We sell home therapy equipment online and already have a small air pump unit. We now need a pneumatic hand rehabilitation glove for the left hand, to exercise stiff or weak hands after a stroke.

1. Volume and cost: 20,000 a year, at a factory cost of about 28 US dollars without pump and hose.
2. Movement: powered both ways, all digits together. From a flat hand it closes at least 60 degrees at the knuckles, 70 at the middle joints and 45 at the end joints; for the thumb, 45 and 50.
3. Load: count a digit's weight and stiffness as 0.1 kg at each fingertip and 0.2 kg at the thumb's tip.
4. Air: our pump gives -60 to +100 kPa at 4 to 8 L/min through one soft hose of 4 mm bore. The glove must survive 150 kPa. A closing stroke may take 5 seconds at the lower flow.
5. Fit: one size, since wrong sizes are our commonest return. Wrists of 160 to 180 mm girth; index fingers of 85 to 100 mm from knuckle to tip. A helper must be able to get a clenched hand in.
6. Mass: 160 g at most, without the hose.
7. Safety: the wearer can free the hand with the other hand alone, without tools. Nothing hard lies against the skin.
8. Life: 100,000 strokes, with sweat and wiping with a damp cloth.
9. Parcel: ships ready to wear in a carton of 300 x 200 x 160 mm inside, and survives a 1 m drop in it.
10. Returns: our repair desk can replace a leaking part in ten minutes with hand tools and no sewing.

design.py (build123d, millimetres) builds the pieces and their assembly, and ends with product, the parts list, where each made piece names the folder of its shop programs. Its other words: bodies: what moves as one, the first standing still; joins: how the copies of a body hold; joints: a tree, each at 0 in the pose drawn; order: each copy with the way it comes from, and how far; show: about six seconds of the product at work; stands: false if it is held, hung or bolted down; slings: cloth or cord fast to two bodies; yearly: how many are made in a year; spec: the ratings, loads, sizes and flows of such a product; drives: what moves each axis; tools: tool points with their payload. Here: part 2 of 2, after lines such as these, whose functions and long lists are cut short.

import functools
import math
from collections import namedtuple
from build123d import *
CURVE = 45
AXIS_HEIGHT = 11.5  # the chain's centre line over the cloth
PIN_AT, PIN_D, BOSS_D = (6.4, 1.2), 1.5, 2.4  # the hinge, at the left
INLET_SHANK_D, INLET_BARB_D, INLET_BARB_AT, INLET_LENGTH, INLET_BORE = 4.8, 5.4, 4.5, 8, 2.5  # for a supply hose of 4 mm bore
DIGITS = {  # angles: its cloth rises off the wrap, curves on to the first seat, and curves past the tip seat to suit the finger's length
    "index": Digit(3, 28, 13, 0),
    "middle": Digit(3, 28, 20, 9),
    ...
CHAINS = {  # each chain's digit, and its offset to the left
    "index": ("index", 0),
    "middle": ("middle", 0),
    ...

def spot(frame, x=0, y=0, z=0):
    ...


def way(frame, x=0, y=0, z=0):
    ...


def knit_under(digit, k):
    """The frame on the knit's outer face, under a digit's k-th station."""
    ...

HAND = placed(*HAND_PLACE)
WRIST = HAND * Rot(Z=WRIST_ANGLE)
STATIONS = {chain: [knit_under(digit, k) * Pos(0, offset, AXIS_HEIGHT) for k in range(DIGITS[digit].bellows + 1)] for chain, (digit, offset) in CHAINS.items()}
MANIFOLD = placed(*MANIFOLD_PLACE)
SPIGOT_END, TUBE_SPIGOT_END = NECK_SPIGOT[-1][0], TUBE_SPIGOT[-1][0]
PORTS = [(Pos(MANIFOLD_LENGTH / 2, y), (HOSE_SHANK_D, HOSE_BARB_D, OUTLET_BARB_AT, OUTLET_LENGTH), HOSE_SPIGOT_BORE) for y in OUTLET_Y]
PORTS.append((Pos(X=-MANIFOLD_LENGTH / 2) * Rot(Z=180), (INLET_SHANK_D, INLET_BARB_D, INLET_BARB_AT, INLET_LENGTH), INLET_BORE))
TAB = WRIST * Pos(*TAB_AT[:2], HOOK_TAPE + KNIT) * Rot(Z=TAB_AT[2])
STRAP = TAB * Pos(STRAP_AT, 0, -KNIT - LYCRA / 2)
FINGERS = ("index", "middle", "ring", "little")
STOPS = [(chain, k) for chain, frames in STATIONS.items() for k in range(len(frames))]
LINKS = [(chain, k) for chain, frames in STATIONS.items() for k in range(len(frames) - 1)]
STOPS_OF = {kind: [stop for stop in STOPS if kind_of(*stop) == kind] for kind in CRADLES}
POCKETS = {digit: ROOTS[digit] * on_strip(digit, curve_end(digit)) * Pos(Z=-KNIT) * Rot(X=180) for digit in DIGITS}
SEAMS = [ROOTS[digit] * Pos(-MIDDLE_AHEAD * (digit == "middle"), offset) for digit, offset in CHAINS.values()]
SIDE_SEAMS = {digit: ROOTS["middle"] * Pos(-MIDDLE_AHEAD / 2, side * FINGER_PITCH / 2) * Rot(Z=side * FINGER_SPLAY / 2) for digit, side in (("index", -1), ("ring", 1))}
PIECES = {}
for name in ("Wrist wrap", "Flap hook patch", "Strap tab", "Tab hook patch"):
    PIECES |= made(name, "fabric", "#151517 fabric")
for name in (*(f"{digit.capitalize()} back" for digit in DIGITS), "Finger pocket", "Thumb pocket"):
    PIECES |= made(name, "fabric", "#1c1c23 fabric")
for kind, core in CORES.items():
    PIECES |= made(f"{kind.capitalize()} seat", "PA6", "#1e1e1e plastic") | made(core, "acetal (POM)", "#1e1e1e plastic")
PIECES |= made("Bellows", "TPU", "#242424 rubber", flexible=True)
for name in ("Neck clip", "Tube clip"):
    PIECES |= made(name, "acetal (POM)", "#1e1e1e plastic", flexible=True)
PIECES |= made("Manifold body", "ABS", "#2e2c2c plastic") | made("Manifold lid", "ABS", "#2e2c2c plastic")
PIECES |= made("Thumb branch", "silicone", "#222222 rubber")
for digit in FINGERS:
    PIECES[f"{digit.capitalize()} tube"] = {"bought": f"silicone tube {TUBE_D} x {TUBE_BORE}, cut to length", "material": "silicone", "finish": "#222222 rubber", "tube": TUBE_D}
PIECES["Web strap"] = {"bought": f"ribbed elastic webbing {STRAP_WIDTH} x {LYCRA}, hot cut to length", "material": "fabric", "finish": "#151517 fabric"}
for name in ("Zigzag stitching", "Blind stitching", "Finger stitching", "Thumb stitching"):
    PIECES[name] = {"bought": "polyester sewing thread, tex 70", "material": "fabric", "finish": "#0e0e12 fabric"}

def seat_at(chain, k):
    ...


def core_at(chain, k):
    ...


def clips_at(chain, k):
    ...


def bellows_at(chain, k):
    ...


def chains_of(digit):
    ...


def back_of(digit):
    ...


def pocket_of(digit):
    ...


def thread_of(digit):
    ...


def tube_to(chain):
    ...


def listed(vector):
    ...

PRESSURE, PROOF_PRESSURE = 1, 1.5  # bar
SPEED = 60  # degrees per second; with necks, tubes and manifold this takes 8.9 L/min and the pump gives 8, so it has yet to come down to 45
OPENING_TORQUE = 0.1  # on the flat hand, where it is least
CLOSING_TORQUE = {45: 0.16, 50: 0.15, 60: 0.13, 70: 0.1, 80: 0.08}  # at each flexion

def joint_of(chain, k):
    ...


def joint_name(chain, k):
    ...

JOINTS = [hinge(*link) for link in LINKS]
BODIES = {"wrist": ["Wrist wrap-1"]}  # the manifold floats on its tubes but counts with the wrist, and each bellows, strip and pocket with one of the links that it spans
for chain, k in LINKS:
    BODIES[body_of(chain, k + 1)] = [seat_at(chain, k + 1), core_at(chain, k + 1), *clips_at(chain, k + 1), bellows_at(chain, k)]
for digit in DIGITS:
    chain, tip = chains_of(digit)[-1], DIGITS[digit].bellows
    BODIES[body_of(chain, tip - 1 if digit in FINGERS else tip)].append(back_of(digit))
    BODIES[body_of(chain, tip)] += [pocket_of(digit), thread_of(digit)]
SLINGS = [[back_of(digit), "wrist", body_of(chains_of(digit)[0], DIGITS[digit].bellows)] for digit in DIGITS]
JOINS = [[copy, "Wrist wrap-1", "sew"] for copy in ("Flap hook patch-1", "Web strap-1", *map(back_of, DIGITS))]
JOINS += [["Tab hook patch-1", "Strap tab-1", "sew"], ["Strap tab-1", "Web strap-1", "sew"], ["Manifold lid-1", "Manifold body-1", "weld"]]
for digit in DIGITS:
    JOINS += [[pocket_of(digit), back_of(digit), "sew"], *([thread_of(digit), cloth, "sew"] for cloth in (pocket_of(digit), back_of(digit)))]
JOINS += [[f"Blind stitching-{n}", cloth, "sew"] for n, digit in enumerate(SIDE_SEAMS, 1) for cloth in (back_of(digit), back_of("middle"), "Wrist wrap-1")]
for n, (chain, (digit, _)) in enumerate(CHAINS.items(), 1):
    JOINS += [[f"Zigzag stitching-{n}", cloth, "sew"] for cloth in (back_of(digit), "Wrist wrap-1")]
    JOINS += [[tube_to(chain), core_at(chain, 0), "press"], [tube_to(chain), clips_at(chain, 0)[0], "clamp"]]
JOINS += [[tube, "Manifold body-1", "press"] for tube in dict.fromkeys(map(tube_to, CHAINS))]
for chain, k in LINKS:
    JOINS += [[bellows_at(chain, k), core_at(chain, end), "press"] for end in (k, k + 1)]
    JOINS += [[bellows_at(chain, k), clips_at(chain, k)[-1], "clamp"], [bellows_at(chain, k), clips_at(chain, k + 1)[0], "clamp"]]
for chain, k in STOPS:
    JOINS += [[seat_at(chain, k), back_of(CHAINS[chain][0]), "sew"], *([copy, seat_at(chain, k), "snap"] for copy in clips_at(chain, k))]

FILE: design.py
def drive(chain, k):
    """Rated is the least that the bellows gives anywhere in the joint's range; peak is what it gives on the half closed hand."""
    rated = min(OPENING_TORQUE, CLOSING_TORQUE[joint_of(chain, k)[1]])
    return {"joint": joint_name(chain, k), "by": [core_at(chain, k), bellows_at(chain, k)], "rated": rated, "peak": CLOSING_TORQUE[CURVE], "speed": SPEED}


# ---- assembly: all sewing comes first; the chains are built and leak tested on the bench, laid into the open cradles and clipped; the manifold goes on last
def put(copy, frame, travel=20, **direction):
    return {"put": [copy], "from": listed(way(frame, **direction)), "travel": travel}


def threaded(copy):
    return {"put": [copy], "in_place": "threaded"}


def stitched(stitch, seams):
    return [threaded(f"{stitch} stitching-{n + 1}") for n in range(len(seams))]


def sewn(group, digits, *side_seams):
    """The bare strips are seamed, the seats are tacked on, and then each pocket is sewn on round its seats."""
    seats = [put(seat_at(chain, k), STATIONS[chain][k], z=1) for chain, k in STOPS if CHAINS[chain][0] in digits]
    pockets = [step for digit in digits for step in (put(pocket_of(digit), POCKETS[digit], z=1), threaded(thread_of(digit)))]
    return {"group": group, "steps": [{"put": [back_of(digits[0])]}, *side_seams, *seats, *pockets]}


def chain_steps(chain):
    """From the nipple to the plug, each piece is pushed onto the one before, in a nest that keeps the bellows' curves in one plane."""
    steps = [{"put": [core_at(chain, 0)]}]
    for k, (behind, ahead) in enumerate(zip(STATIONS[chain], STATIONS[chain][1:])):
        steps += [put(bellows_at(chain, k), behind, x=1), put(core_at(chain, k + 1), ahead, x=1)]
    return {"group": f"{chain} chain", "steps": steps}


def laid_in(digit):
    """A digit's chains, with their tube, are laid into the open cradles from above."""
    chains = chains_of(digit)
    steps = [chain_steps(chain) for chain in chains] + [{"put": [f"@{chains[0]} chain"]}, *(put(f"@{chain} chain", STATIONS[chain][0], y=-1) for chain in chains[1:])]
    steps.append(put(tube_to(chains[0]), STATIONS[chains[0]][0], x=-1))
    return [{"group": f"{digit} actuator", "steps": steps}, put(f"@{digit} actuator", knit_under(digit, DIGITS[digit].bellows / 2), travel=60, z=1)]


def shut(copy, station):
    """A clip is pressed onto its pin standing open, and then swung shut."""
    return put(copy, station, z=1) | {"turn": {"at": listed(spot(station, 0, *PIN_AT)), "axis": listed(way(station, x=1)), "angle": -90}}


ORDER = [{"put": ["Wrist wrap-1"]}, put("Flap hook patch-1", WRIST, travel=40, y=-1)]
ORDER += [sewn("fingers", ("middle", *SIDE_SEAMS), put(back_of("index"), HAND, y=-1), put(back_of("ring"), HAND, y=1), *stitched("Blind", SIDE_SEAMS)), put("@fingers", HAND, travel=30, z=1)]
ORDER += [sewn("little", ["little"]), put("@little", HAND, travel=30, y=1), sewn("thumb", ["thumb"]), put("@thumb", HAND, travel=30, z=1)]
ORDER += stitched("Zigzag", SEAMS)
ORDER += [put("Web strap-1", STRAP, x=1), {"group": "tab", "steps": [{"put": ["Strap tab-1"]}, put("Tab hook patch-1", TAB, z=-1)]}, put("@tab", TAB, z=1)]
ORDER += [step for digit in (*FINGERS[::-1], "thumb") for step in laid_in(digit)]
ORDER += [shut(copy, STATIONS[chain][k]) for chain, k in STOPS for copy in clips_at(chain, k)]
ORDER += [{"group": "manifold", "steps": [{"put": ["Manifold body-1"]}, put("Manifold lid-1", MANIFOLD, z=-1)]}, put("@manifold", MANIFOLD, x=-1)]

# ---- one exercise: vacuum opens the hand flat, pressure closes it to a fist
OPEN, FIST = ({joint["name"]: joint["range"][end] for joint in JOINTS} for end in (0, 1))
REST = dict.fromkeys(OPEN, 0)
SUPPLY = listed(spot(PORTS[-1][0], INLET_LENGTH - 1))

product = {
    "name": "Pneumatic hand rehabilitation glove",
    "yearly": 20000,
    "pieces": PIECES,
    "bodies": BODIES,
    "joins": JOINS,
    "joints": JOINTS,
    "slings": SLINGS,
    # The glove has no electrics. Its one supply is air, -60 to +100 kPa at 4 to 8 L/min, from a pump unit whose hose goes on the manifold's inlet.
    # That unit holds the valves and the relief valve. One circuit moves all joints together; each is listed with a drive of its own
    "drives": [drive(*link) for link in LINKS],
    "tools": [{"on": seat_at(chain, k), "at": listed(spot(STATIONS[chain][k], z=-AXIS_HEIGHT)), "payload_kg": 0.1} for chain, k in STOPS_OF["tip"]],
    "order": ORDER,
    "show": [{"move": OPEN, "seconds": 1.2}, {"move": FIST, "seconds": 1.9}, {"move": FIST, "seconds": 0.7}, {"move": OPEN, "seconds": 1.8}, {"move": REST, "seconds": 1.2}],
    "spec": {
        "grams": 150,
        "loads": [{"in": copy, "bar": PROOF_PRESSURE} for copy in ("Manifold body-1", bellows_at("middle", 0))],
        "flows": [{"of": "air", "bar": PRESSURE, "in": SUPPLY, "out": listed(spot(STATIONS[chain][k], x=-SPIGOT_END - 2)), "bore": 2} for chain, k in STOPS_OF["tip"]],
    },
    "stands": False,
}
